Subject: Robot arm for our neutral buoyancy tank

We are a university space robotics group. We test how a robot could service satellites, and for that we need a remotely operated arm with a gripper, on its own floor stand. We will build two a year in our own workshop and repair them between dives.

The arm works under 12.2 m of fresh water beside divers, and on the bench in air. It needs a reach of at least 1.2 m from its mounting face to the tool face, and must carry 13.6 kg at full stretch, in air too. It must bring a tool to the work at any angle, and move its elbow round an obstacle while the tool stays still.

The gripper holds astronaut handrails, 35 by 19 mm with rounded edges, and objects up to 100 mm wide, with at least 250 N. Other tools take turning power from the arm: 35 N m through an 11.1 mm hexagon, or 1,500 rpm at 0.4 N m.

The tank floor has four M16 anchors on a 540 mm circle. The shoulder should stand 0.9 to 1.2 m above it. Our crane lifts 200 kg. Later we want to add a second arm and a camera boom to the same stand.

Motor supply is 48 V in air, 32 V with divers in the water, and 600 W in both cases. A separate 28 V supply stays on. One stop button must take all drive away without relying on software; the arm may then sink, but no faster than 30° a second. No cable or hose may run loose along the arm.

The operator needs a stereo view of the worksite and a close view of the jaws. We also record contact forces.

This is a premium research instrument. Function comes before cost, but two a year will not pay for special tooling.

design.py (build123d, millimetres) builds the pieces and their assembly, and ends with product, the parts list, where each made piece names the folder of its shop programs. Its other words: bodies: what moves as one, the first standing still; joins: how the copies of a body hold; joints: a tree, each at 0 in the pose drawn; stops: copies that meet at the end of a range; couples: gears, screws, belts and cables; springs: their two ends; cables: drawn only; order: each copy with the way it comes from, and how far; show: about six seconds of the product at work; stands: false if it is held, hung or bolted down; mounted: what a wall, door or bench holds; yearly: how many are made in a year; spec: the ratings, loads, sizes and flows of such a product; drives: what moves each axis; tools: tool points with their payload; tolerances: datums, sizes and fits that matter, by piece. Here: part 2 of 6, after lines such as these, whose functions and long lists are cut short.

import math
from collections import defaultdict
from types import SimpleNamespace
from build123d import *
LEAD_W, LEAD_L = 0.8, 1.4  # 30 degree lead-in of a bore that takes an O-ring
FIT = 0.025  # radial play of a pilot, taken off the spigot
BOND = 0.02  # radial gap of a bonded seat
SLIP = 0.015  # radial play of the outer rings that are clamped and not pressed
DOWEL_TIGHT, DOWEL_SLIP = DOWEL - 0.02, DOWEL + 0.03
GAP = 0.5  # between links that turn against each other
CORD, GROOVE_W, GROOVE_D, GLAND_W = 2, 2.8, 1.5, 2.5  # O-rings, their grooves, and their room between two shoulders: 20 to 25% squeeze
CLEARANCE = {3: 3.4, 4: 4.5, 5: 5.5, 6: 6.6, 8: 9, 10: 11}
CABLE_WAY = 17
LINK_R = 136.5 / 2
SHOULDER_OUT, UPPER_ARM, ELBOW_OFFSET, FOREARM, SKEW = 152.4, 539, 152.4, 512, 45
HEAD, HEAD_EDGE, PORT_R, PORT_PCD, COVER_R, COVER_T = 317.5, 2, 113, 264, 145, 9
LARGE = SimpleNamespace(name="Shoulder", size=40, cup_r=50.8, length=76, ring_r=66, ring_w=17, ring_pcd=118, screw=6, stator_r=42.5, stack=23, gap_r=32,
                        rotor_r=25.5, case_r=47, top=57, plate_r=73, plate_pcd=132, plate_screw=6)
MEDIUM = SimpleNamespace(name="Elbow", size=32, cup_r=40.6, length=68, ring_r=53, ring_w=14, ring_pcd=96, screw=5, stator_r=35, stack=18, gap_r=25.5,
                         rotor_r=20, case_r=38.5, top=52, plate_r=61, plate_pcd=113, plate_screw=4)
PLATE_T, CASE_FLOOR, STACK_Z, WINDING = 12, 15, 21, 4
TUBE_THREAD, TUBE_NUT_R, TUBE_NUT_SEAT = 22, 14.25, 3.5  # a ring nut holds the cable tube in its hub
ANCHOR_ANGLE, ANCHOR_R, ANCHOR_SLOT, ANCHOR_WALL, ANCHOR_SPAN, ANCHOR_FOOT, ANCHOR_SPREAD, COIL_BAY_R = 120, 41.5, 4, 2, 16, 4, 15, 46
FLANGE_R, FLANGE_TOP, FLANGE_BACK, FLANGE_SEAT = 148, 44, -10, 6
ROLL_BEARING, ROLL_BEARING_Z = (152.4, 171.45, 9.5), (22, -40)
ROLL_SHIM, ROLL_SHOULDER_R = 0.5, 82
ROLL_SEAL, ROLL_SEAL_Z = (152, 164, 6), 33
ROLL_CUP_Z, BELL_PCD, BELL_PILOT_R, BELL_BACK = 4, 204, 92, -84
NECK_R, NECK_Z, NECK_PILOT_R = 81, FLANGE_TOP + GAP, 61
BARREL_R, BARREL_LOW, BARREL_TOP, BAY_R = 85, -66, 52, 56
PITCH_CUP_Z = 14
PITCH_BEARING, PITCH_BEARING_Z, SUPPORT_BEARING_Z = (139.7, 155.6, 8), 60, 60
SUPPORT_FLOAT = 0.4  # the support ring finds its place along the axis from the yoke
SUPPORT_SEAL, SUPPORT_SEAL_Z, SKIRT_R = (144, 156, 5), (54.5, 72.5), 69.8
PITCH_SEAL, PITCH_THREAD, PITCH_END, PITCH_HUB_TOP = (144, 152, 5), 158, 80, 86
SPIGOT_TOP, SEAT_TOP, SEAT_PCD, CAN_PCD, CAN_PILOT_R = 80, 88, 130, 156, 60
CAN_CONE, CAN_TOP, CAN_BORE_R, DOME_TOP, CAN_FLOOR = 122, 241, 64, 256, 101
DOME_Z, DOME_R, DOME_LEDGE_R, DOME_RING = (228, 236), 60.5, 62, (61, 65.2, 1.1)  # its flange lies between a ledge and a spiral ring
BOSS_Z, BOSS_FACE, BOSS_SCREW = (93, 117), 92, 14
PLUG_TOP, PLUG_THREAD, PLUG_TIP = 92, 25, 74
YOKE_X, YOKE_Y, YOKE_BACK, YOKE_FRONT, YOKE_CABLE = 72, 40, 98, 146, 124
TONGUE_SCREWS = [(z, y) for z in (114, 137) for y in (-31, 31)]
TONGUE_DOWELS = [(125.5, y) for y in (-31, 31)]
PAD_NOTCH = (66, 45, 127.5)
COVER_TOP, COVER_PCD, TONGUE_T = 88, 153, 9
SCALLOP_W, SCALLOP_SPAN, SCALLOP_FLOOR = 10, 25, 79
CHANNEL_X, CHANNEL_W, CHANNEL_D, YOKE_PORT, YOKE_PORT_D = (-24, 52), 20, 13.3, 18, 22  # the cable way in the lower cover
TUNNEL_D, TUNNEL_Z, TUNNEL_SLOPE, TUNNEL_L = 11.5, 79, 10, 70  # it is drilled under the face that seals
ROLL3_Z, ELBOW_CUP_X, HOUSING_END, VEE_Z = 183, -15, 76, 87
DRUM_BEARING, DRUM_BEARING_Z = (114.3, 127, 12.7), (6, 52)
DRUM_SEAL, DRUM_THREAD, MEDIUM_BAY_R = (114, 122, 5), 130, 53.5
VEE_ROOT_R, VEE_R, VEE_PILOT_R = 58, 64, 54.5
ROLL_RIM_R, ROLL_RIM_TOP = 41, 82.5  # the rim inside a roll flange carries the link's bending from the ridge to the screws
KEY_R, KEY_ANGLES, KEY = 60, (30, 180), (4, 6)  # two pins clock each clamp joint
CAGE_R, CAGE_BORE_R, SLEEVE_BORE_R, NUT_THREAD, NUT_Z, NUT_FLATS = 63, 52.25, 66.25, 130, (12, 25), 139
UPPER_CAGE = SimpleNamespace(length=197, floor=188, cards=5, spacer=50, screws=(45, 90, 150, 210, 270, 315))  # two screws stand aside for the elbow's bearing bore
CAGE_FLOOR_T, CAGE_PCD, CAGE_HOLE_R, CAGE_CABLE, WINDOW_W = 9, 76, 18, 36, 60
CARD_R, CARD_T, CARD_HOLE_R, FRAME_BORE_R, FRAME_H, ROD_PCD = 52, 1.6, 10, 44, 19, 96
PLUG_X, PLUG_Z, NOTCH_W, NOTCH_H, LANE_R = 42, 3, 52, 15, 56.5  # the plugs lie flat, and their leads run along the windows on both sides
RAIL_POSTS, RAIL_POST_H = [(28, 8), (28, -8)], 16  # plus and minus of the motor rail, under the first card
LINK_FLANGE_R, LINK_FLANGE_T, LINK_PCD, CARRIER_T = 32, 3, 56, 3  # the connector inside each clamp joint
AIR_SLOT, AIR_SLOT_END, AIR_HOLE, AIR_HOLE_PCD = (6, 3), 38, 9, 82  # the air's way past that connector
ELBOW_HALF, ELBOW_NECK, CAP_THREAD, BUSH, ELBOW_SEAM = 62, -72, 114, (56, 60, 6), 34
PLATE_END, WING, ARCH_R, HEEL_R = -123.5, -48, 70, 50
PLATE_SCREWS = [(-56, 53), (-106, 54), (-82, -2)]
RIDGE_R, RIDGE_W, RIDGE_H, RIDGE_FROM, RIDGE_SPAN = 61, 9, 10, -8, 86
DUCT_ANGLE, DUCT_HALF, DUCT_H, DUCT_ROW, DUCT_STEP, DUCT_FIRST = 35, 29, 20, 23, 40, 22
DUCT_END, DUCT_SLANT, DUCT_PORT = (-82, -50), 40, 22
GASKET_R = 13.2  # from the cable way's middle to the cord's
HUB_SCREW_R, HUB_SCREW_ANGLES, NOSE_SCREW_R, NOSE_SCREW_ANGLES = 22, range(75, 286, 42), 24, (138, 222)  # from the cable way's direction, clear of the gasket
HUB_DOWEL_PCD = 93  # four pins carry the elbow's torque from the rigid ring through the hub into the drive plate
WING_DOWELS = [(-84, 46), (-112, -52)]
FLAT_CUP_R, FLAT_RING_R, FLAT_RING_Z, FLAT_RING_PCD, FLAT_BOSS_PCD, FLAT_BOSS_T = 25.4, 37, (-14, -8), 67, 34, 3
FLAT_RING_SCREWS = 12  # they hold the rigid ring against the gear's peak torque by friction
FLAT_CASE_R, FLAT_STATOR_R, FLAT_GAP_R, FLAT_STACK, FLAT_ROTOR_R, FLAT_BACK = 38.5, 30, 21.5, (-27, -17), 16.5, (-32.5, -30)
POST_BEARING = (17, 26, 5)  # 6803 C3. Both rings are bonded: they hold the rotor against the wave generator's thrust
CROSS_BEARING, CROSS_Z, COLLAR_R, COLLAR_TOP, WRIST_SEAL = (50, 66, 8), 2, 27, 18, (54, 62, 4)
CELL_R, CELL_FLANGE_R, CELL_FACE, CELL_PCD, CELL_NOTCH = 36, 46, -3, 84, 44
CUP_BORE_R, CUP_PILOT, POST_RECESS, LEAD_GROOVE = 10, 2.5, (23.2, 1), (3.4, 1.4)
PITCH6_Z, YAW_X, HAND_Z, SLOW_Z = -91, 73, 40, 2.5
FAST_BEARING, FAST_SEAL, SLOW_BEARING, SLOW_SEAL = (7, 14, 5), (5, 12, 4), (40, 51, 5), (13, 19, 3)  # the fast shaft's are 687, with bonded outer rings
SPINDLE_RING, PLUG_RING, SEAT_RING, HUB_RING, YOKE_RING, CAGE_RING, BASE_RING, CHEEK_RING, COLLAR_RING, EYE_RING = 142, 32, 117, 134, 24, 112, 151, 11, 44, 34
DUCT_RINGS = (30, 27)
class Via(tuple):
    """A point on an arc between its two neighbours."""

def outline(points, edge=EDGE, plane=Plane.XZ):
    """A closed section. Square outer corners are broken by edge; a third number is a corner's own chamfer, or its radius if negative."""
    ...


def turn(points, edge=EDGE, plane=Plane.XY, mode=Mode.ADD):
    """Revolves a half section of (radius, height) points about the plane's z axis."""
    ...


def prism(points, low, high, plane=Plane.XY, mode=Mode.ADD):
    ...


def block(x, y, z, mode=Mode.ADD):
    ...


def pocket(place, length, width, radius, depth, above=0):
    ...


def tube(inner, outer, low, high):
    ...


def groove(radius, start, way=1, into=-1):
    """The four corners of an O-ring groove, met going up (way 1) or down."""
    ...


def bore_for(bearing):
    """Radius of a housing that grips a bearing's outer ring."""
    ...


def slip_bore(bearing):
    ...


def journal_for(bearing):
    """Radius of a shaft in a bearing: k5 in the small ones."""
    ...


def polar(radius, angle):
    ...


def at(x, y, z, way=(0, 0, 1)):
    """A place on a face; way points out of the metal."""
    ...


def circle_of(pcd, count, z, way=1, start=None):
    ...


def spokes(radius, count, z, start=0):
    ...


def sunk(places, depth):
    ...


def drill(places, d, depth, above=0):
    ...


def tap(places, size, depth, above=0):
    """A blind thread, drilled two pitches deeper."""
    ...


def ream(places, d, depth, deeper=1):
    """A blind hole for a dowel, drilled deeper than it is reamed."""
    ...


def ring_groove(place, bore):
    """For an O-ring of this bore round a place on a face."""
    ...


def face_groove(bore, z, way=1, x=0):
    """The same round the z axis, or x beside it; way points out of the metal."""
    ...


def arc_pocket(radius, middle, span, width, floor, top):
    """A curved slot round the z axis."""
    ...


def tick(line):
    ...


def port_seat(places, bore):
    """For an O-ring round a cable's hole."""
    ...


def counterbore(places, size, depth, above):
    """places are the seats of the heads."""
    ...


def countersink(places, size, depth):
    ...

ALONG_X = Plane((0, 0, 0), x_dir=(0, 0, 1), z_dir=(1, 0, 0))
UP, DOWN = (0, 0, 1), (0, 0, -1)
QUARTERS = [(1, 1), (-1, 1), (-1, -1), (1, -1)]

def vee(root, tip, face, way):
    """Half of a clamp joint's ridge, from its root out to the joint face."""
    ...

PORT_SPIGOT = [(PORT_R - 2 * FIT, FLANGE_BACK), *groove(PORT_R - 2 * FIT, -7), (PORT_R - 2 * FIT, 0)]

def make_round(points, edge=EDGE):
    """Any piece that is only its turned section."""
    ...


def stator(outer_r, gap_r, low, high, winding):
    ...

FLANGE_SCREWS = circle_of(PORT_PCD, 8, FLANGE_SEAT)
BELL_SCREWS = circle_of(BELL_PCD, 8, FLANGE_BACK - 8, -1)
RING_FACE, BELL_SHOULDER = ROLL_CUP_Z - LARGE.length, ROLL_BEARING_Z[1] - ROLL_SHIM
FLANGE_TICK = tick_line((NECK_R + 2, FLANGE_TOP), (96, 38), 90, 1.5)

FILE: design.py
SHOULDER_FLANGE = [(BELL_PILOT_R, FLANGE_BACK), *PORT_SPIGOT, (FLANGE_R, 0), (FLANGE_R, 4), (96, 38), (NECK_R + 2, FLANGE_TOP), (ROLL_SEAL[0] / 2 + GAP, FLANGE_TOP),
                   (ROLL_SEAL[0] / 2 + GAP, ROLL_SEAL_Z + ROLL_SEAL[2]), (ROLL_SEAL[1] / 2, ROLL_SEAL_Z + ROLL_SEAL[2]), (ROLL_SEAL[1] / 2, ROLL_BEARING_Z[0] + ROLL_BEARING[2]),
                   (slip_bore(ROLL_BEARING), ROLL_BEARING_Z[0] + ROLL_BEARING[2]), (slip_bore(ROLL_BEARING), FLANGE_BACK + 6), (BELL_PILOT_R, FLANGE_BACK + 6)]
SHOULDER_BELL = [(16, BELL_BACK), (70, BELL_BACK), (BELL_PILOT_R + 2, -44), (BELL_PILOT_R + 2, FLANGE_BACK - 8), (PORT_R - 3, FLANGE_BACK - 8), (PORT_R - 3, FLANGE_BACK),
                 (BELL_PILOT_R - FIT, FLANGE_BACK), (BELL_PILOT_R - FIT, FLANGE_BACK + 5), (slip_bore(ROLL_BEARING), FLANGE_BACK + 5), (slip_bore(ROLL_BEARING), BELL_SHOULDER),
                 (ROLL_SHOULDER_R, BELL_SHOULDER), (ROLL_SHOULDER_R, ROLL_BEARING_Z[1] - 3), (LARGE.ring_r, RING_FACE + 14), (LARGE.ring_r, RING_FACE), (52, RING_FACE), (52, RING_FACE - 1.5),
                 (12, RING_FACE - 1.5), (12, RING_FACE - TUBE_NUT_SEAT, 0.3), (16, RING_FACE - TUBE_NUT_SEAT)]
SPINDLE = [(LARGE.plate_r, ROLL_BEARING_Z[1]), (journal_for(ROLL_BEARING), ROLL_BEARING_Z[1]), (journal_for(ROLL_BEARING), ROLL_BEARING_Z[1] + ROLL_BEARING[2]), (79.5, ROLL_BEARING_Z[1] + ROLL_BEARING[2]),
           (79.5, ROLL_BEARING_Z[0]), (journal_for(ROLL_BEARING), ROLL_BEARING_Z[0]), (journal_for(ROLL_BEARING), ROLL_SEAL_Z - 1), (ROLL_SEAL[0] / 2, ROLL_SEAL_Z),
           (ROLL_SEAL[0] / 2, NECK_Z, 1), (NECK_PILOT_R - 3 * FIT, NECK_Z),
           (NECK_PILOT_R - 3 * FIT, NECK_Z + 7), (55, NECK_Z + 7), (55, ROLL_CUP_Z + PLATE_T), (LARGE.plate_r, ROLL_CUP_Z + PLATE_T)]

ROLL_SPACER = tube(82.5, ROLL_BEARING[1] / 2 - 0.05, ROLL_BEARING_Z[1] + ROLL_BEARING[2], ROLL_BEARING_Z[0])  # matched to the spindle's collar; the bell clamps it and both outer rings


def make_roll_spacer():
    return make_round(ROLL_SPACER, 0.3)


def make_bearing_shim():
    """The stack is measured, and this is cut from the sheet, 0.3 to 0.8 thick, that leaves a pinch of 0.02 to 0.07 when the bell seats on the flange."""
    return make_round(tube(ROLL_SHOULDER_R, ROLL_BEARING[1] / 2 - 0.2, 0, ROLL_SHIM), 0)


def make_shoulder_flange():
    with BuildPart() as flange:
        turn(SHOULDER_FLANGE)
        tick(FLANGE_TICK)
        drill(FLANGE_SCREWS, CLEARANCE[10], FLANGE_SEAT)
        drill(FLANGE_SCREWS, 28, 0, FLANGE_TOP)
        tap(sunk(BELL_SCREWS, 8), 6, 14)
    return flange.part


def make_shoulder_bell():
    with BuildPart() as bell:
        turn(SHOULDER_BELL)
        drill(BELL_SCREWS, CLEARANCE[6], 8)
        drill(circle_of(LARGE.ring_pcd, 8, RING_FACE), LARGE.screw, RING_FACE - BELL_BACK)
    return bell.part


def make_shoulder_spindle():
    with BuildPart() as spindle:
        turn(SPINDLE)
        drill(circle_of(LARGE.plate_pcd, 8, NECK_Z), CLEARANCE[6], NECK_Z - ROLL_CUP_Z - PLATE_T)
        face_groove(SPINDLE_RING, NECK_Z)
    return spindle.part


def pitch_z(z):
    """From the shoulder pitch drive's own height to the tee's."""
    return PITCH_CUP_Z - z


# The tee's z is the pitch axis, and its neck points along -x.
SUPPORT_BEARING_TOP = SUPPORT_BEARING_Z + PITCH_BEARING[2]
TEE_SPIGOT = [(SUPPORT_SEAL[0] / 2, BARREL_TOP), (SUPPORT_SEAL[0] / 2, SUPPORT_BEARING_Z), (journal_for(PITCH_BEARING), SUPPORT_BEARING_Z), (journal_for(PITCH_BEARING), SUPPORT_BEARING_TOP - 0.5),
              (SKIRT_R - FIT, SUPPORT_BEARING_TOP), (SKIRT_R - FIT, SPIGOT_TOP - GLAND_W, 0), (SKIRT_R - GROOVE_D, SPIGOT_TOP - GLAND_W), (SKIRT_R - GROOVE_D, SPIGOT_TOP, 0)]
TEE_BORE = [(BAY_R, SPIGOT_TOP), (BAY_R, pitch_z(-PLATE_T)), (LARGE.plate_r, pitch_z(-PLATE_T)), (LARGE.plate_r, pitch_z(2)), (75, pitch_z(4)), (75, pitch_z(PITCH_BEARING_Z)),
            (slip_bore(PITCH_BEARING), pitch_z(PITCH_BEARING_Z)), (slip_bore(PITCH_BEARING), pitch_z(PITCH_END - 10), 0.7), (PITCH_THREAD / 2, pitch_z(PITCH_END - 10)), (PITCH_THREAD / 2, BARREL_LOW)]
NECK_FACE = Plane((NECK_Z - SHOULDER_OUT, 0, 0), (0, 0, 1), (-1, 0, 0))
TEE_CABLE = 37


def make_shoulder_tee():
    with BuildPart() as tee:
        turn(tube(0, NECK_R, NECK_Z - SHOULDER_OUT, 0), 0, NECK_FACE)
        turn(tube(0, BARREL_R + 1, BARREL_TOP, 100), 0, mode=Mode.SUBTRACT)
        turn(tube(0, BARREL_R + 1, -100, BARREL_LOW), 0, mode=Mode.SUBTRACT)
        turn([(0, BARREL_LOW), (BARREL_R, BARREL_LOW, 0), (BARREL_R, BARREL_TOP, 0), *TEE_SPIGOT, (0, SPIGOT_TOP)])
        turn([(0, BARREL_LOW), (0, SPIGOT_TOP), *TEE_BORE], 0, mode=Mode.SUBTRACT)
        neck = Location(NECK_FACE)
        drill([neck], 2 * NECK_PILOT_R, 8)
        drill([neck], 92, 25)
        drill([neck * Pos(TEE_CABLE, 0, -25)], CABLE_WAY, 30)
        tap([neck * p for p in circle_of(LARGE.plate_pcd, 8, 0)], 6, 13)
        tap(circle_of(LARGE.plate_pcd, 8, pitch_z(-PLATE_T), -1), 6, 15)
        tap(circle_of(SEAT_PCD, 8, SPIGOT_TOP), 4, 10)
        face_groove(SEAT_RING, SPIGOT_TOP)
        drill([at(BARREL_R - 3, 0, 0, (1, 0, 0))], 56, 0, 5)  # access port
        drill([at(BARREL_R - 3, 0, 0, (1, 0, 0))], PLUG_THREAD, 14)
    return tee.part


PORT_PLUG = [(0, PLUG_TIP), (PLUG_THREAD / 2, PLUG_TIP), (PLUG_THREAD / 2, BARREL_R - 5.4), (PLUG_THREAD / 2 - 1.1, BARREL_R - 5.4), (PLUG_THREAD / 2 - 1.1, BARREL_R - 3), (27.9, BARREL_R - 3), (27.9, BARREL_R + 1), (23, PLUG_TOP, -2), (18, PLUG_TOP),
             (18, PLUG_TOP - 3), (0, PLUG_TOP - 3)]


def make_port_plug():
    with BuildPart() as plug:
        turn(PORT_PLUG)
        face_groove(PLUG_RING, BARREL_R - 3, -1)
    return plug.part


PITCH_DRUM = [(52, 47), (72.5, 47), (72.5, PITCH_BEARING_Z), (journal_for(PITCH_BEARING), PITCH_BEARING_Z), (journal_for(PITCH_BEARING), PITCH_BEARING_Z + 7.8), (LARGE.ring_r, PITCH_BEARING_Z + 7.8),
              (LARGE.ring_r, LARGE.length - LARGE.ring_w), (52, LARGE.length - LARGE.ring_w)]


def make_pitch_drum():
    with BuildPart() as drum:
        turn(PITCH_DRUM)
        drill(circle_of(LARGE.ring_pcd, 8, LARGE.length - LARGE.ring_w), LARGE.screw, 12)
    return drum.part


def tube_seat(drive, top):
    """The middle of an output hub: the seats of the cable tube and its nut, and room for the wave generator."""
    room, nut_seat = TUBE_NUT_R + 0.25, drive.length + TUBE_NUT_SEAT
    return [(room, top, 0.3), (room, nut_seat), (12, nut_seat, 0.3), (12, drive.length + 1.5), (drive.cup_r + 1, drive.length + 1.5), (drive.cup_r + 1, drive.length)]


PITCH_HUB = [*tube_seat(LARGE, PITCH_HUB_TOP), (LARGE.ring_r, LARGE.length), (LARGE.ring_r, PITCH_BEARING_Z + 8), (PITCH_SEAL[0] / 2, PITCH_BEARING_Z + 8),
             (PITCH_SEAL[0] / 2, PITCH_END + GAP), (BARREL_R, PITCH_END + GAP), (BARREL_R, PITCH_HUB_TOP)]
PITCH_HUB_SCREWS = circle_of(LARGE.ring_pcd, 8, PITCH_HUB_TOP - 6.5)
PITCH_HUB_DOWELS = circle_of(LARGE.ring_pcd, 2, PITCH_HUB_TOP)


def make_pitch_hub():
    with BuildPart() as hub:
        turn(PITCH_HUB)
        counterbore(PITCH_HUB_SCREWS, 6, 4, 7)
        drill(circle_of(COVER_PCD + 2, 8, PITCH_HUB_TOP), 4, PITCH_HUB_TOP - PITCH_END - GAP)
        drill(PITCH_HUB_DOWELS, DOWEL_TIGHT, PITCH_HUB_TOP - LARGE.length)
        face_groove(HUB_RING, PITCH_HUB_TOP)
    return hub.part


def ring_nose(bearing, thread):
    """It holds the bearing's outer ring, and an O-ring lies round it behind the housing's thread."""
    return min(bearing[1] / 2 - 0.1, thread / 2 - GROOVE_D)


def seal_ring(bearing, seal, thread, low, high):
    return [(seal[1] / 2, low, 0.3), (ring_nose(bearing, thread), low, 0.3), (ring_nose(bearing, thread), high - 7.5), (thread / 2, high - 7.5), (thread / 2, high), (seal[0] / 2 + GAP, high),
            (seal[0] / 2 + GAP, high - 4.5), (seal[1] / 2, high - 4.5)]


PITCH_SEAL_RING = seal_ring(PITCH_BEARING, PITCH_SEAL, PITCH_THREAD, PITCH_BEARING_Z + PITCH_BEARING[2], PITCH_END)
DRUM_SEAL_RING = seal_ring(DRUM_BEARING, DRUM_SEAL, DRUM_THREAD, DRUM_BEARING_Z[1] + DRUM_BEARING[2], HOUSING_END)


def make_seal_ring(section, seal, top):
    with BuildPart() as ring:
        turn(section)
        drill(circle_of(seal[1] - 1, 2, top), 2.8, 2.5)  # for the pin spanner
    return ring.part


def make_pitch_seal_ring():
    return make_seal_ring(PITCH_SEAL_RING, PITCH_SEAL, PITCH_END)


def make_drum_seal_ring():
    return make_seal_ring(DRUM_SEAL_RING, DRUM_SEAL, HOUSING_END)


def tongued(low, high, half=YOKE_Y):
    """A barrel-sized disc with the tongue that is screwed to the yoke."""
    turn(tube(0, BARREL_R, low, high), 0)
    root = math.sqrt(BARREL_R**2 - (half + 14) ** 2)
    prism([(root, -half - 14), (YOKE_BACK - 6, -half, -20), (YOKE_FRONT, -half, -3), (YOKE_FRONT, half, -3), (YOKE_BACK - 6, half, -20), (root, half + 14)], low, high)


SUPPORT_TOP = SPIGOT_TOP - GAP
SUPPORT_SCREWS = [at(x, y, SUPPORT_TOP) for x, y in TONGUE_SCREWS]
SUPPORT_DOWELS = [at(x, y, SUPPORT_TOP) for x, y in TONGUE_DOWELS]


def make_support_ring():
    with BuildPart() as ring:
        tongued(YOKE_X, SUPPORT_TOP)
        turn(tube(0, BARREL_R, BARREL_TOP + GAP, YOKE_X), 0)
        drill([at(0, 0, SUPPORT_BEARING_TOP + SUPPORT_FLOAT, DOWN)], 2 * slip_bore(PITCH_BEARING), 0, 20)
        drill([at(0, 0, SUPPORT_SEAL_Z[0] + SUPPORT_SEAL[2], DOWN), at(0, 0, SUPPORT_SEAL_Z[1])], SUPPORT_SEAL[1], 0, 20)  # the bearing runs in grease between two lip seals
        Hole(75.5)
        countersink(SUPPORT_SCREWS, 6, 10)
        drill(SUPPORT_DOWELS, DOWEL_SLIP, 10)
    return ring.part


COVER_SCREWS = circle_of(COVER_PCD + 2, 8, YOKE_X + 7)
COVER_TONGUE_SCREWS = [at(x, y, YOKE_X + TONGUE_T - 6) for x, y in TONGUE_SCREWS]
COVER_DOWELS = [at(x, y, YOKE_X + TONGUE_T) for x, y in TONGUE_DOWELS]
TUNNEL = at(CHANNEL_X[1], 0, TUNNEL_Z, (-math.cos(math.radians(TUNNEL_SLOPE)), 0, -math.sin(math.radians(TUNNEL_SLOPE))))


def make_lower_cover():
    with BuildPart() as cover:
        tongued(YOKE_X, YOKE_X + TONGUE_T)
        turn([(0, YOKE_X + TONGUE_T), (BARREL_R - 1, YOKE_X + TONGUE_T), (BARREL_R - 8, COVER_TOP), (0, COVER_TOP)], 0)
        with BuildPart(mode=Mode.ADD):  # the blister over the harness
            turn([(0, 0), (7, 0), (22, YOKE_CABLE - 3), Via((16.5, YOKE_CABLE + 13)), (0, YOKE_FRONT - 3)], 0, Plane((0, 0, YOKE_X + 7), (0, 0, -1), (1, 0, 0)))
            split(bisect_by=Plane.XY.offset(YOKE_X + 2))
        pocket(at(sum(CHANNEL_X) / 2, 0, YOKE_X, DOWN), CHANNEL_X[1] - CHANNEL_X[0], CHANNEL_W, 4.1, CHANNEL_D)
        drill([at(YOKE_CABLE, 0, YOKE_X, DOWN)], YOKE_PORT, YOKE_PORT_D)
        turn([(0, 2), (0, -TUNNEL_L - 0.3 * TUNNEL_D), (TUNNEL_D / 2, -TUNNEL_L), (TUNNEL_D / 2, 2)], 0, Plane(TUNNEL), Mode.SUBTRACT)
        counterbore(COVER_SCREWS, 4, 7, 12)
        for middle in range(45, 360, 45):
            arc_pocket(COVER_PCD / 2, middle, SCALLOP_SPAN, SCALLOP_W, SCALLOP_FLOOR, COVER_TOP)
        counterbore(COVER_TONGUE_SCREWS, 6, 3, 7)
        drill(COVER_DOWELS, DOWEL_SLIP, TONGUE_T)
        ream(circle_of(LARGE.ring_pcd, 2, YOKE_X, -1), DOWEL_SLIP, 7)
    return cover.part


CAN_SEAT = [(34, SPIGOT_TOP + 8), (BAY_R - 8, SPIGOT_TOP + 8), (BAY_R - 8, SPIGOT_TOP), (SKIRT_R, SPIGOT_TOP), (SKIRT_R, SUPPORT_BEARING_TOP),
            (SUPPORT_SEAL[0] / 2, SUPPORT_BEARING_TOP), (SUPPORT_SEAL[0] / 2, SPIGOT_TOP), (BARREL_R, SPIGOT_TOP), (BARREL_R, SEAT_TOP), (CAN_PILOT_R - FIT, SEAT_TOP), *groove(CAN_PILOT_R - FIT, SEAT_TOP + 3),
            (CAN_PILOT_R - FIT, CAN_FLOOR - 4), (34, CAN_FLOOR - 4)]
SEAT_SCREWS = circle_of(SEAT_PCD, 8, SEAT_TOP - 4.5)
CAN_ANGLES = [67.5 + 45 * k for k in range(6)]
CAN_SCREWS = [at(*polar(CAN_PCD / 2, angle), SEAT_TOP + 6) for angle in CAN_ANGLES]
RING_TOP, RING_FLOOR_R = DOME_Z[1] + DOME_RING[2] + 0.1, DOME_RING[1] + 0.05
CAN = [(CAN_PILOT_R, SEAT_TOP + LEAD_L), (CAN_PILOT_R + LEAD_W, SEAT_TOP), (BARREL_R, SEAT_TOP), (BARREL_R, BOSS_Z[0] - 1), (LINK_R, CAN_CONE, -10), (LINK_R, CAN_TOP, -3.5), (CAN_BORE_R, CAN_TOP, 0.5), (CAN_BORE_R, RING_TOP, 0),
       (RING_FLOOR_R, RING_TOP), (RING_FLOOR_R, DOME_Z[1]), (CAN_BORE_R, DOME_Z[1], 0), (CAN_BORE_R, DOME_Z[0]), (DOME_LEDGE_R, DOME_Z[0]), (DOME_LEDGE_R, CAN_CONE + 7), (CAN_PILOT_R, CAN_CONE + 4)]
DOME_FLANGE_R = CAN_BORE_R - 0.15  # acrylic grows 0.06 more than the can in 20 K
DOME = [(0, DOME_TOP - 5.5), (22, DOME_TOP - 5.5), (55, DOME_Z[1]), (CAN_BORE_R - 5, DOME_Z[0] + 4), (CAN_BORE_R - 5, DOME_Z[0]), (DOME_FLANGE_R, DOME_Z[0]), *groove(DOME_FLANGE_R, DOME_Z[0] + 2.5),
        (DOME_FLANGE_R, DOME_Z[1] - 0.05, 0), (DOME_R, DOME_Z[1] - 0.05), (DOME_R, CAN_TOP), Via((32, DOME_TOP - 4)), (0, DOME_TOP)]
SPIRAL_RING = tube(*DOME_RING[:2], DOME_Z[1], DOME_Z[1] + DOME_RING[2])
BOSS_SCREWS = [at(BOSS_FACE - 8, y, sum(BOSS_Z) / 2, (1, 0, 0)) for y in (-BOSS_SCREW, BOSS_SCREW)]


def make_can_seat():
    with BuildPart() as seat:
        turn(CAN_SEAT)
        counterbore(SEAT_SCREWS, 4, 3.5, 5)
        drill(sunk(CAN_SCREWS, 6), 4, SEAT_TOP - SPIGOT_TOP)
        tap(circle_of(ROD_PCD, 4, CAN_FLOOR - 4), 3, 6.5)
    return seat.part


def make_can():
    with BuildPart() as can:
        turn(CAN)
        block((LINK_R + 0.5, 100), (-70, 70), (BOSS_Z[0], CAN_CONE + 10), Mode.SUBTRACT)
        for angle in CAN_ANGLES:
            pocket(Rot(0, 0, angle) * at(BARREL_R + 1, 0, SEAT_TOP + 22, (1, 0, 0)), 12, 32, 2.6, 12)
        drill(CAN_SCREWS, CLEARANCE[4], 6)
        tap(sunk(BOSS_SCREWS, BOSS_FACE - 8 - LINK_R - 0.5), 4, 6)
    return can.part


def make_can_boss():
    with BuildPart() as boss:
        prism([(LINK_R + 0.5, -44), (LINK_R + 2, -44), (BOSS_FACE, -30, -3), (BOSS_FACE, 30, -3), (LINK_R + 2, 44), (LINK_R + 0.5, 44)], *BOSS_Z)
        pocket(at(BOSS_FACE, 0, sum(BOSS_Z) / 2, (1, 0, 0)), 48, 16, 3, 3)
        counterbore(BOSS_SCREWS, 4, 20, 8)
    return boss.part


def make_dome():
    return make_round(DOME)


# ---------------------------------------------------------------- card bays

CARD_FRAME = tube(FRAME_BORE_R, CARD_R, 0, FRAME_H)
CAN_CAGE = [(20, CAN_FLOOR - 4), (CAN_PILOT_R - 2, CAN_FLOOR - 4), (CAN_PILOT_R - 2, CAN_TOP - 10), (CAGE_BORE_R, CAN_TOP - 10), (CAGE_BORE_R, CAN_FLOOR), (20, CAN_FLOOR)]

RAIL_POST = [(0, -5.5), (2, -5.5), (2, 0), (6, 0), (6, 9), (2, 9), (2, 12), (3.8, 12), (3.8, RAIL_POST_H - 1), (2, RAIL_POST_H - 1), (2, RAIL_POST_H), (0, RAIL_POST_H)]
CARRIER = tube(18, CARD_R, 0, CARRIER_T)
LINK_PLUG = [(16, 0), (LINK_FLANGE_R, 0), (LINK_FLANGE_R, LINK_FLANGE_T), (23, LINK_FLANGE_T), (23, 35), (20, 35, 1.5), (20, 23), (0, 23), (0, 15), (16, 15)]
LINK_SOCKET = [(16, 0), (LINK_FLANGE_R, 0), (LINK_FLANGE_R, LINK_FLANGE_T), (19.7, LINK_FLANGE_T), (19.7, 17.5, 1.5), (0, 17.5), (0, 8), (16, 8)]
LINK_SCREWS = circle_of(LINK_PCD, 3, LINK_FLANGE_T)


def make_card_frame():
    with BuildPart() as frame:
        turn(CARD_FRAME)
        block((-CARD_R, CARD_R), (-NOTCH_W / 2, NOTCH_W / 2), (0, NOTCH_H), Mode.SUBTRACT)  # for the plugs
        drill(circle_of(ROD_PCD, 4, FRAME_H), CLEARANCE[3], FRAME_H)
    return frame.part


def make_socket_carrier():
    with BuildPart() as carrier:
        turn(CARRIER, 0)
        drill(circle_of(ROD_PCD, 4, CARRIER_T), CLEARANCE[3], CARRIER_T)
        drill(circle_of(LINK_PCD, 3, CARRIER_T), 3, CARRIER_T)
        drill(circle_of(AIR_HOLE_PCD, 3, CARRIER_T, 1, 0), AIR_HOLE, CARRIER_T)
    return carrier.part


def make_link_connector(section):
    with BuildPart() as half:
        turn(section)
        drill(LINK_SCREWS, CLEARANCE[3], LINK_FLANGE_T)
    return half.part


def make_card():
    with BuildPart() as card:
        turn(tube(CARD_HOLE_R, CARD_R, 0, CARD_T), 0)
        drill(circle_of(ROD_PCD, 4, CARD_T), 3.2, CARD_T)
    return card.part


def make_driver_card():
    return make_card()


def make_processor_card():
    return make_card()


def make_power_card():
    return make_card()


def make_lamp_card():
    return make_card()


def make_can_cage():
    with BuildPart() as cage:
        turn(CAN_CAGE)
        for window in spokes(CAN_PILOT_R, 2, (CAN_FLOOR + CAN_TOP - 14) / 2):
            pocket(window, 76, CAN_TOP - CAN_FLOOR - 22, 7, 26)
        drill([at(x, y, CAN_FLOOR) for x, y in RAIL_POSTS], 4, 4)
        drill(circle_of(ROD_PCD, 4, CAN_FLOOR), CLEARANCE[3], 4)
    return cage.part


def link_cage(bay):
    land, floor_end = SLEEVE_BORE_R - 2 * FIT, bay.floor + CAGE_FLOOR_T
    skirt = [(CAGE_BORE_R, bay.length - GAP), *groove(CAGE_BORE_R, bay.length - 3.5, -1, 1), (CAGE_BORE_R, floor_end)] if bay.length > floor_end else [(CAGE_HOLE_R + 4 - FIT, floor_end), (CAGE_HOLE_R + 4 - FIT, floor_end + 3)]
    end = bay.length - GAP * (bay.length > floor_end)
    return [(CAGE_BORE_R, -4), (VEE_PILOT_R - FIT, -4), (VEE_PILOT_R - FIT, 0), *vee(VEE_ROOT_R, VEE_R, 0, -1), (VEE_ROOT_R, NUT_Z[0] - 1), (NUT_THREAD / 2, NUT_Z[0] - 1),
            (NUT_THREAD / 2, NUT_Z[1] - 3), (CAGE_R, NUT_Z[1] - 3), (CAGE_R, NUT_Z[1] + 1), (land, NUT_Z[1] + 1, 1.5), *groove(land, NUT_Z[1] + 6), (land, NUT_Z[1] + 14), (CAGE_R, NUT_Z[1] + 14),
            (CAGE_R, bay.length - 20), (land, bay.length - 20, 1), *groove(land, bay.length - 14), (land, bay.length - 4), (LINK_R, bay.length - 4), (LINK_R, end), *skirt,
            (CAGE_HOLE_R, skirt[-1][1]), (CAGE_HOLE_R, bay.floor, 0), (CAGE_BORE_R, bay.floor)]


def key_holes(z, way):
    return [at(*polar(KEY_R, angle), z, (0, 0, way)) for angle in KEY_ANGLES]


def cage_screws(bay, z, way=1):
    return [at(*polar(CAGE_PCD / 2, angle), z, (0, 0, way)) for angle in bay.screws]


def make_link_cage(bay):
    first, last = NUT_Z[1] + 20, min(bay.floor - 2, bay.length - 26)
    with BuildPart() as cage:
        turn(link_cage(bay))
        for window in spokes(CAGE_R, 4, (first + last) / 2):
            pocket(window, WINDOW_W, last - first, 9, 21, 2)
        drill(cage_screws(bay, bay.floor, -1), CLEARANCE[6], CAGE_FLOOR_T)
        drill([at(-CAGE_CABLE, 0, bay.floor, DOWN)], CABLE_WAY, CAGE_FLOOR_T)
        drill(circle_of(ROD_PCD, 4, bay.floor, -1), 3, CAGE_FLOOR_T)
        drill([at(x, y, bay.floor, DOWN) for x, y in RAIL_POSTS], 4, CAGE_FLOOR_T)
        drill(key_holes(0, -1), KEY[0] + 0.1, KEY[1] / 2 + 0.2)
        if bay is UPPER_CAGE:
            face_groove(CAGE_RING, bay.length)
    return cage.part


def sleeve(bay):
    return tube(SLEEVE_BORE_R, LINK_R, NUT_Z[1], bay.length - 4)


def make_sleeve(bay):
    return make_round(sleeve(bay))


SLEEVE_NUT = tube(NUT_THREAD / 2, NUT_FLATS / 2 + 2, *NUT_Z)


def make_sleeve_nut():
    with BuildPart() as nut:
        turn(SLEEVE_NUT)
        with BuildSketch(Plane.XY.offset(NUT_Z[0])):
            RegularPolygon(NUT_FLATS / 2, 12, major_radius=False)
        extrude(amount=NUT_Z[1] - NUT_Z[0], mode=Mode.INTERSECT)
    return nut.part


# ---------------------------------------------------------------- elbow

MEDIUM_BORE = [(DRUM_THREAD / 2, HOUSING_END), (DRUM_THREAD / 2, HOUSING_END - 10), (slip_bore(DRUM_BEARING), HOUSING_END - 10, 0.3), (slip_bore(DRUM_BEARING), DRUM_BEARING_Z[0]),
               (MEDIUM.plate_r, DRUM_BEARING_Z[0]), (MEDIUM.plate_r, -PLATE_T), (MEDIUM_BAY_R, -PLATE_T)]
DRUM = [(43, DRUM_BEARING_Z[0]), (journal_for(DRUM_BEARING), DRUM_BEARING_Z[0]), (journal_for(DRUM_BEARING), DRUM_BEARING_Z[0] + DRUM_BEARING[2]), (59.4, DRUM_BEARING_Z[0] + DRUM_BEARING[2]),
        (59.4, DRUM_BEARING_Z[1]), (journal_for(DRUM_BEARING), DRUM_BEARING_Z[1]), (journal_for(DRUM_BEARING), HOUSING_END - 11), (DRUM_SEAL[0] / 2, HOUSING_END - 10),
        (DRUM_SEAL[0] / 2, HOUSING_END - 0.2, 1), (MEDIUM.ring_r + LEAD_W, HOUSING_END - 0.2), (MEDIUM.ring_r, HOUSING_END - 0.2 - LEAD_L),
        (MEDIUM.ring_r, MEDIUM.length - MEDIUM.ring_w), (43, MEDIUM.length - MEDIUM.ring_w)]
BEARING_SPACER = tube(61.2, DRUM_BEARING[1] / 2 - 0.05, DRUM_BEARING_Z[0] + DRUM_BEARING[2], DRUM_BEARING_Z[1])  # matched to the drum's collar, which sets the preload
HUB_PLUG = [(MEDIUM.ring_r - FIT, MEDIUM.length), *groove(MEDIUM.ring_r - FIT, MEDIUM.length + 2)]
ROLL_FLANGE = [*tube_seat(MEDIUM, HOUSING_END + 2), *HUB_PLUG, (MEDIUM.ring_r - FIT, HOUSING_END + GAP), (VEE_ROOT_R, HOUSING_END + GAP), *vee(VEE_ROOT_R, VEE_R, VEE_Z, 1),
               (VEE_PILOT_R + GROOVE_D, VEE_Z), (VEE_PILOT_R + GROOVE_D, VEE_Z - GLAND_W), (VEE_PILOT_R, VEE_Z - GLAND_W, 0.3), (VEE_PILOT_R, ROLL_RIM_TOP), (ROLL_RIM_R, ROLL_RIM_TOP),
               (ROLL_RIM_R, HOUSING_END + 2)]
ELBOW_HUB = [*tube_seat(MEDIUM, HOUSING_END + 1), *HUB_PLUG, (MEDIUM.ring_r - FIT, HOUSING_END + 1)]
ROLL_FLANGE_SCREWS = circle_of(MEDIUM.ring_pcd, 8, HOUSING_END + 2)
ELBOW_HUB_SCREWS = circle_of(MEDIUM.ring_pcd, 8, HOUSING_END + 1)
ELBOW_HUB_DOWELS = circle_of(HUB_DOWEL_PCD, 4, HOUSING_END + 1, 1, 0)
LINK_PLUG_SEAT = Pos(0, 0, HOUSING_END + 2)
ROLL3_BAY = YOKE_CABLE - 14 - ROLL3_Z


def medium_bore(bottom, plane=Plane.XY):
    turn([(0, HOUSING_END), *MEDIUM_BORE, *bottom, (0, bottom[-1][1])], 0, plane, Mode.SUBTRACT)
    tap([Location(plane) * p for p in circle_of(MEDIUM.plate_pcd, 8, -PLATE_T)], 4, 9.5)


def make_drum():
    with BuildPart() as drum:
        turn(DRUM)
        tap(circle_of(MEDIUM.ring_pcd, 8, MEDIUM.length - MEDIUM.ring_w), MEDIUM.screw, 13.5)
    return drum.part


def make_bearing_spacer():
    return make_round(BEARING_SPACER, 0.3)


def make_roll_flange():
    with BuildPart() as flange:
        turn(ROLL_FLANGE)
        counterbore(ROLL_FLANGE_SCREWS, 5, 10, ROLL_RIM_TOP - HOUSING_END - 2)
        tap([LINK_PLUG_SEAT * p for p in sunk(LINK_SCREWS, LINK_FLANGE_T)], 3, 6)
        drill(key_holes(VEE_Z, 1), KEY[0] + 0.1, KEY[1] / 2)
        for angle in (0, 120, 240):  # the air passes under the plug's flange
            pocket(LINK_PLUG_SEAT * Rot(0, 0, angle) * Pos(AIR_SLOT_END / 2, 0, 0), AIR_SLOT_END, AIR_SLOT[0], AIR_SLOT[0] / 2 - 0.4, AIR_SLOT[1])
    return flange.part


def hub_screws(z):
    way = math.degrees(math.atan2(-DUCT_END[0], DUCT_END[1]))
    return [at(*polar(HUB_SCREW_R, way + angle), z) for angle in HUB_SCREW_ANGLES]


def make_elbow_hub():
    with BuildPart() as hub:
        turn(ELBOW_HUB)
        countersink(ELBOW_HUB_SCREWS, 5, 9)
        drill(hub_screws(HOUSING_END + 1), 5, 7.5)
        drill(ELBOW_HUB_DOWELS, DOWEL_TIGHT, HOUSING_END + 1 - MEDIUM.length)
    return hub.part


YOKE_INLET = at(-YOKE_X, 0, YOKE_CABLE - ROLL3_Z, (-1, 0, 0))
ROLL3_BOTTOM = [(MEDIUM_BAY_R, -40), (COIL_BAY_R, -47.5), (COIL_BAY_R, -66), (40, ROLL3_BAY)]


def make_elbow_roll_housing():
    """z = 0 is the foot of its drive's cup; the yoke's pads face along x."""
    back, front = YOKE_BACK - ROLL3_Z, YOKE_FRONT - ROLL3_Z
    touch = polar(LINK_R, math.degrees(math.atan2(YOKE_Y, YOKE_X) + math.acos(LINK_R / math.hypot(YOKE_X, YOKE_Y))))
    with BuildPart() as housing:
        turn(tube(0, LINK_R, back, HOUSING_END), 0)
        for side in (-1, 1):
            prism([(side * x, y) for x, y in ((touch[0], -touch[1]), (YOKE_X, -YOKE_Y), (YOKE_X, YOKE_Y), touch)], back, front)
            tap([at(side * YOKE_X, y, z - ROLL3_Z, (side, 0, 0)) for z, y in TONGUE_SCREWS], 6, 14.5)
            ream([at(side * YOKE_X, y, z - ROLL3_Z, (side, 0, 0)) for z, y in TONGUE_DOWELS], DOWEL_TIGHT, 9)
        for i, j in QUARTERS:
            pocket(at(i * PAD_NOTCH[0], j * PAD_NOTCH[1], PAD_NOTCH[2] - ROLL3_Z, (0, j, 0)), 5, 7, 1.6, 4.5)
        for side in (-1, 1):  # clears the tee's neck at the ends of shoulder pitch
            prism([(side * 22, back), (side * 71, back), (side * 71, back + 21)], -YOKE_X, YOKE_X, Plane.YZ, Mode.SUBTRACT)
        medium_bore(ROLL3_BOTTOM)
        drill([YOKE_INLET], YOKE_PORT, YOKE_X - 35)
        ring_groove(YOKE_INLET, YOKE_RING)
    return housing.part


# The elbow tee's z is the pitch axis with 0 at the foot of the cup, and its neck points along -x.
ELBOW_LOW = -ELBOW_HALF + GAP - ELBOW_CUP_X
ELBOW_BOTTOM = [(MEDIUM_BAY_R, ELBOW_LOW + 10 + LEAD_L), (MEDIUM_BAY_R + LEAD_W, ELBOW_LOW + 10), (CAP_THREAD / 2, ELBOW_LOW + 10), (CAP_THREAD / 2, ELBOW_LOW)]
ELBOW_NECK_FACE = Plane((ELBOW_NECK, 0, -ELBOW_CUP_X), (0, 0, 1), (-1, 0, 0))
CAP_NOSE_R, CAP_GROOVE_Z = MEDIUM_BAY_R - FIT, ELBOW_LOW + 11.5
ELBOW_CAP = [(0, ELBOW_LOW - 3.5), (25, ELBOW_LOW - 3.5), (25, ELBOW_LOW + 3), (48, ELBOW_LOW + 3), (48, ELBOW_LOW + 16.5), (CAP_NOSE_R, ELBOW_LOW + 16.5), *groove(CAP_NOSE_R, CAP_GROOVE_Z)[::-1],
             (CAP_NOSE_R, ELBOW_LOW + 10), (CAP_THREAD / 2 - 1, ELBOW_LOW + 10), (CAP_THREAD / 2 - 1, ELBOW_LOW + 7), (CAP_THREAD / 2, ELBOW_LOW + 7), (CAP_THREAD / 2, ELBOW_LOW),
             (BUSH[0] / 2 - 0.04, ELBOW_LOW), (BUSH[0] / 2 - 0.04, -LINK_R - ELBOW_CUP_X), (0, -LINK_R - ELBOW_CUP_X)]


def make_elbow_tee():
    neck = Location(ELBOW_NECK_FACE)
    with BuildPart() as tee:
        turn(tube(0, LINK_R - 0.75, ELBOW_NECK, 0), 0, ELBOW_NECK_FACE)
        for ends in ((HOUSING_END, 100), (-100, ELBOW_LOW)):  # clears the side plates
            block((-LINK_R - 1, 1), (-LINK_R, LINK_R), ends, Mode.SUBTRACT)
        turn([(0, ELBOW_LOW), (LINK_R - GAP, ELBOW_LOW), (LINK_R - GAP, ELBOW_LOW + ELBOW_SEAM), (LINK_R, ELBOW_LOW + ELBOW_SEAM), (LINK_R, HOUSING_END), (0, HOUSING_END)], 0)
        medium_bore(ELBOW_BOTTOM)
        drill([neck], 2 * CAGE_HOLE_R + 8, 3.5)
        drill([neck * Pos(-CAGE_CABLE, 0, 0)], CABLE_WAY, 24)
        tap([neck * p for p in cage_screws(UPPER_CAGE, 0)], 6, 8.6)
    return tee.part


def make_elbow_cap():
    with BuildPart() as cap:
        turn(ELBOW_CAP)
        drill(circle_of(40, 2, -LINK_R - ELBOW_CUP_X, -1), 3.4, 2)  # for the pin spanner
    return cap.part


def side_screws(side, x=LINK_R):
    return [at(side * x, y, z, (side, 0, 0)) for y, z in PLATE_SCREWS]


DUCT = Plane((LINK_R, 0, 0), (0, *polar(-1, DUCT_ANGLE)), (1, 0, 0))  # x runs along the duct
DUCT_SCREWS = [Location(DUCT) * Pos(DUCT_FIRST + k * DUCT_STEP, side * DUCT_ROW, 4) for side, count in ((-1, 4), (1, 2)) for k in range(count)]
ROLL5_BOTTOM = [(MEDIUM_BAY_R, -34), (COIL_BAY_R, -34), (COIL_BAY_R, -53), (34, -59)]
PLATE_HUB_SCREWS = [Location(ALONG_X) * p for p in hub_screws(LINK_R)]
DUCT_WAY, DUCT_RUN = Plane(DUCT.origin, (0, *DUCT_END), (1, 0, 0)), math.hypot(*DUCT_END)  # x runs along the cable way
DUCT_SCREWS += [Location(DUCT_WAY) * Pos(*polar(NOSE_SCREW_R, angle), 4) for angle in NOSE_SCREW_ANGLES]
DUCT_SEATS = [at(ELBOW_HALF, y, z, (-1, 0, 0)) for y, z in ((0, 0), DUCT_END)]
WING_SEATS = [at(ELBOW_HALF, y, z, (1, 0, 0)) for y, z in WING_DOWELS]
PLATE_DOWELS = [Location(ALONG_X) * p for p in circle_of(HUB_DOWEL_PCD, 4, ELBOW_HALF, -1, 0)]


def make_wrist_roll_housing():
    """z is the forearm's axis; the elbow's axis lies along x at y = ELBOW_OFFSET."""
    elbow = Pos(0, ELBOW_OFFSET, 0)
    with BuildPart() as housing:
        turn(tube(0, LINK_R, -LINK_R, HOUSING_END), 0)
        block((-LINK_R, LINK_R), (0, ELBOW_OFFSET + PLATE_END), (-LINK_R, LINK_R))
        block((-ELBOW_HALF, ELBOW_HALF), (0, ELBOW_OFFSET + WING), (-LINK_R, LINK_R))
        drill([elbow * at(LINK_R, 0, 0, (1, 0, 0)), elbow * at(0, 0, LINK_R)], 2 * ARCH_R, 2 * LINK_R)
        heel = HEEL_R - LINK_R
        prism([(heel, -LINK_R), Via([heel + v for v in polar(HEEL_R, 225)]), (-LINK_R, heel), (-LINK_R - 1, heel), (-LINK_R - 1, -LINK_R - 1), (heel, -LINK_R - 1)], -LINK_R - 1, LINK_R + 1,
              Plane.YZ, Mode.SUBTRACT)
        medium_bore(ROLL5_BOTTOM)
        drill([elbow * at(ELBOW_HALF, *DUCT_END, (*polar(1, DUCT_SLANT), 0))], CABLE_WAY, 68, 8)
        drill([at(side * 44, 68, LINK_R) for side in (-1, 1)], 11, 12)
        for side in (-1, 1):
            pocket(at(side * 56, 82, LINK_R), 4, 7, 1.6, 2)
            tap([elbow * p for p in side_screws(side, ELBOW_HALF)], 5, 11)
        tap([elbow * p for p in sunk(DUCT_SCREWS[3:4], 4)], 3, 7)
        ream([elbow * p for p in WING_SEATS], DOWEL_TIGHT, 8.2)
    return housing.part


def side_plate(side):
    low, high = sorted((side * ELBOW_HALF, side * LINK_R))
    prism([(PLATE_END, -LINK_R), (0, -LINK_R), Via((LINK_R, 0)), (0, LINK_R), (PLATE_END, LINK_R)], low, high, Plane.YZ)
    with BuildSketch(Plane.YZ.offset(side * LINK_R)) as ridge:  # the fender
        SlotArc(Edge.make_circle(RIDGE_R, start_angle=RIDGE_FROM, end_angle=RIDGE_FROM + RIDGE_SPAN), RIDGE_W)
    extrude(ridge.sketch, RIDGE_H, (side, 0, 0))
    countersink(side_screws(side), 5, 7)


def make_drive_plate():
    with BuildPart() as plate:
        side_plate(1)
        drill(DUCT_SEATS, DUCT_PORT, 7)
        for port, ring in zip(DUCT_SEATS, DUCT_RINGS):
            port_seat([port], ring)
        countersink(PLATE_HUB_SCREWS, 5, 7)
        ream(PLATE_DOWELS + [p * Rot(180, 0, 0) for p in WING_SEATS], DOWEL_SLIP, 4.2)
        drill(sunk(DUCT_SCREWS[:3] + DUCT_SCREWS[4:], 4), 3, 7)
    return plate.part


def make_idler_plate():
    with BuildPart() as plate:
        side_plate(-1)
        drill([at(-LINK_R, 0, 0, (-1, 0, 0))], BUSH[1], 7)
    return plate.part


def make_duct_gasket():
    """An O-ring, as it lies round the cable way."""
    with BuildPart() as gasket:
        with BuildLine() as way:
            Line((0, -GASKET_R), (DUCT_RUN, -GASKET_R))
            ThreePointArc((DUCT_RUN, -GASKET_R), (DUCT_RUN + GASKET_R, 0), (DUCT_RUN, GASKET_R))
            Line((DUCT_RUN, GASKET_R), (0, GASKET_R))
            ThreePointArc((0, GASKET_R), (-GASKET_R, 0), (0, -GASKET_R))
        with BuildSketch(Plane((0, -GASKET_R, 0), z_dir=(1, 0, 0))):
            Circle(CORD / 2)
        sweep(path=way.wire())
    return gasket.part


def make_duct_cover():
    radius = (DUCT_HALF**2 + (DUCT_H - 3) ** 2) / (2 * (DUCT_H - 3))
    flank = (DUCT_HALF / 2, DUCT_H - radius + math.sqrt(radius**2 - DUCT_HALF**2 / 4))
    with BuildPart() as cover:
        prism([(-DUCT_HALF, 0), (DUCT_HALF, 0), (DUCT_HALF, 3), Via((0, DUCT_H)), (-DUCT_HALF, 3)], 0, 170, Plane(DUCT.origin, DUCT.y_dir, DUCT.x_dir))
        revolve(outline([(0, 0), (DUCT_HALF, 0), (DUCT_HALF, 3), Via(flank), (0, DUCT_H)], 0, Plane(DUCT.origin, DUCT.y_dir, DUCT.x_dir)), Axis.X, 180)
        prism([(LINK_R - 1, -LINK_R), (LINK_R + 7, -LINK_R), (LINK_R + DUCT_H + 1, -LINK_R + 8), (LINK_R + DUCT_H + 1, -140), (LINK_R - 1, -140)], -40, 200, Plane.XZ, Mode.SUBTRACT)
        pocket(Location(Plane((LINK_R, DUCT_END[0] / 2, DUCT_END[1] / 2), (0, *DUCT_END), (-1, 0, 0))), DUCT_RUN + 21, 21, 10.4, 14)
        with BuildSketch(DUCT_WAY) as track:
            with Locations((DUCT_RUN / 2, 0)):
                SlotCenterToCenter(DUCT_RUN, 2 * GASKET_R + GROOVE_W)
                SlotCenterToCenter(DUCT_RUN, 2 * GASKET_R - GROOVE_W, mode=Mode.SUBTRACT)
        extrude(track.sketch, GROOVE_D, mode=Mode.SUBTRACT)
        counterbore(DUCT_SCREWS, 3, 4, DUCT_H)
    return cover.part


# ---------------------------------------------------------------- wrist modules

CUP_SCREWS = circle_of(FLAT_BOSS_PCD, 8, -FLAT_BOSS_T, -1)
CELL_SCREWS = circle_of(CELL_PCD, 6, FLAT_RING_Z[1], -1)
MODULE_SCREWS = circle_of(FLAT_RING_PCD, FLAT_RING_SCREWS, FLAT_BACK[0], -1)
CROSS_TOP = CROSS_Z + CROSS_BEARING[2]
RING_LIP = [(FLAT_RING_R, FLAT_RING_Z[1]), (FLAT_RING_R, FLAT_RING_Z[1] - 2), (FLAT_CASE_R, FLAT_RING_Z[1] - 2)]
BEARING_CELL = [(27.6, FLAT_RING_Z[1]), *RING_LIP, (FLAT_CASE_R, FLAT_RING_Z[1]), (CELL_FLANGE_R - FIT, FLAT_RING_Z[1]), (CELL_FLANGE_R - FIT, CELL_FACE), (CELL_R - FIT, CELL_FACE),
                (CELL_R - FIT, CROSS_TOP - 0.2), (bore_for(CROSS_BEARING), CROSS_TOP - 0.2), (bore_for(CROSS_BEARING), CROSS_Z), (31, CROSS_Z), (31, CROSS_Z - 1), (27.6, CROSS_Z - 1)]
CUP_SPIGOT = [(CUP_BORE_R - SLIP, -CUP_PILOT), (CUP_BORE_R - SLIP, 0)]
WRIST_HUB = [(13, 3), (8, 3), (8, -CUP_PILOT), *CUP_SPIGOT, (COLLAR_R, 0), (COLLAR_R, CROSS_Z), (journal_for(CROSS_BEARING), CROSS_Z), (journal_for(CROSS_BEARING), CROSS_TOP - 0.2), (13, CROSS_TOP - 0.2)]
SEAL_COLLAR = [(10, CROSS_TOP - 3), (13 - FIT, CROSS_TOP - 3), (13 - FIT, CROSS_TOP), (COLLAR_R, CROSS_TOP, 1), (COLLAR_R, COLLAR_TOP), (13 - FIT, COLLAR_TOP), (13 - FIT, COLLAR_TOP + 2), (10, COLLAR_TOP + 2)]
STATOR_RING = [(FLAT_STATOR_R - 1.5, FLAT_BACK[1]), (FLAT_CASE_R, FLAT_BACK[1]), (FLAT_CASE_R, FLAT_RING_Z[0] + 2), (FLAT_RING_R, FLAT_RING_Z[0] + 2), (FLAT_RING_R, FLAT_RING_Z[0]),
               (FLAT_STATOR_R + BOND, FLAT_RING_Z[0]), (FLAT_STATOR_R + BOND, FLAT_STACK[0]), (FLAT_STATOR_R - 1.5, FLAT_STACK[0], 0)]
POST_FLOOR, POST_BORE_R, POST_R, HUB_BORE_R = FLAT_BACK[1] + 0.8, FAST_BEARING[1] / 2 + BOND, POST_BEARING[0] / 2 - BOND, POST_BEARING[1] / 2 + BOND
RECESS_Z = FLAT_BACK[0] + POST_RECESS[1]
ROTOR_POST = [(POST_BORE_R, RECESS_Z, 0.6), (POST_RECESS[0], RECESS_Z), (POST_RECESS[0], FLAT_BACK[0], 0), (FLAT_CASE_R, FLAT_BACK[0]),
              (FLAT_CASE_R, FLAT_BACK[1]), (FLAT_STATOR_R - 1.5 - FIT, FLAT_BACK[1]), (FLAT_STATOR_R - 1.5 - FIT, POST_FLOOR, 0.2),
              (9.8, POST_FLOOR), (9.8, FLAT_STACK[0] + 0.5), (POST_R, FLAT_STACK[0] + 0.5), (POST_R, FLAT_STACK[1] + 0.5, 0.3), (POST_BORE_R, FLAT_STACK[1] + 0.5, 0.3)]
ROTOR_HUB = [(HUB_BORE_R, FLAT_STACK[0] - 0.6), (FLAT_ROTOR_R - BOND, FLAT_STACK[0] - 0.6), (FLAT_ROTOR_R - BOND, FLAT_STACK[1]), (FLAT_ROTOR_R + 1.5, FLAT_STACK[1]), (FLAT_ROTOR_R + 1.5, FLAT_RING_Z[0]),
             (13 - BOND, FLAT_RING_Z[0]), (13 - BOND, FLAT_RING_Z[1]), (9, FLAT_RING_Z[1]), (9, FLAT_STACK[1] + 1.5), (11.5, FLAT_STACK[1] + 1.5), (11.5, FLAT_STACK[1] + 0.5), (HUB_BORE_R, FLAT_STACK[1] + 0.5)]
HUB_FLAT = 12
FLAT_CUP = [(CUP_BORE_R, -FLAT_BOSS_T), (21, -FLAT_BOSS_T), (21, -1.3), (FLAT_CUP_R - 1.7, -1.3), (FLAT_CUP_R - 0.7, -2.3), (FLAT_CUP_R - 0.7, FLAT_RING_Z[0]), (FLAT_CUP_R - 0.1, FLAT_RING_Z[0]),
            (FLAT_CUP_R - 0.1, -2), (FLAT_CUP_R - 1.4, -0.7), (21, -0.7), (21, 0), (CUP_BORE_R, 0)]
FLAT_RING = tube(FLAT_CUP_R + 0.05, FLAT_RING_R - FIT, *FLAT_RING_Z)
FLAT_STATOR, FLAT_ROTOR = stator(FLAT_STATOR_R, FLAT_GAP_R, *FLAT_STACK, 2), tube(FLAT_ROTOR_R, FLAT_GAP_R - 0.5, *FLAT_STACK)
FLAT_CODE_DISC = tube(FLAT_ROTOR_R, FLAT_GAP_R - 0.5, FLAT_STACK[0] - 0.6, FLAT_STACK[0])
CARRIER_TOP = HAND_Z + FLAT_BACK[0] - SLOW_Z  # here it meets the hand roll's post, which clamps the slow shaft's bearing
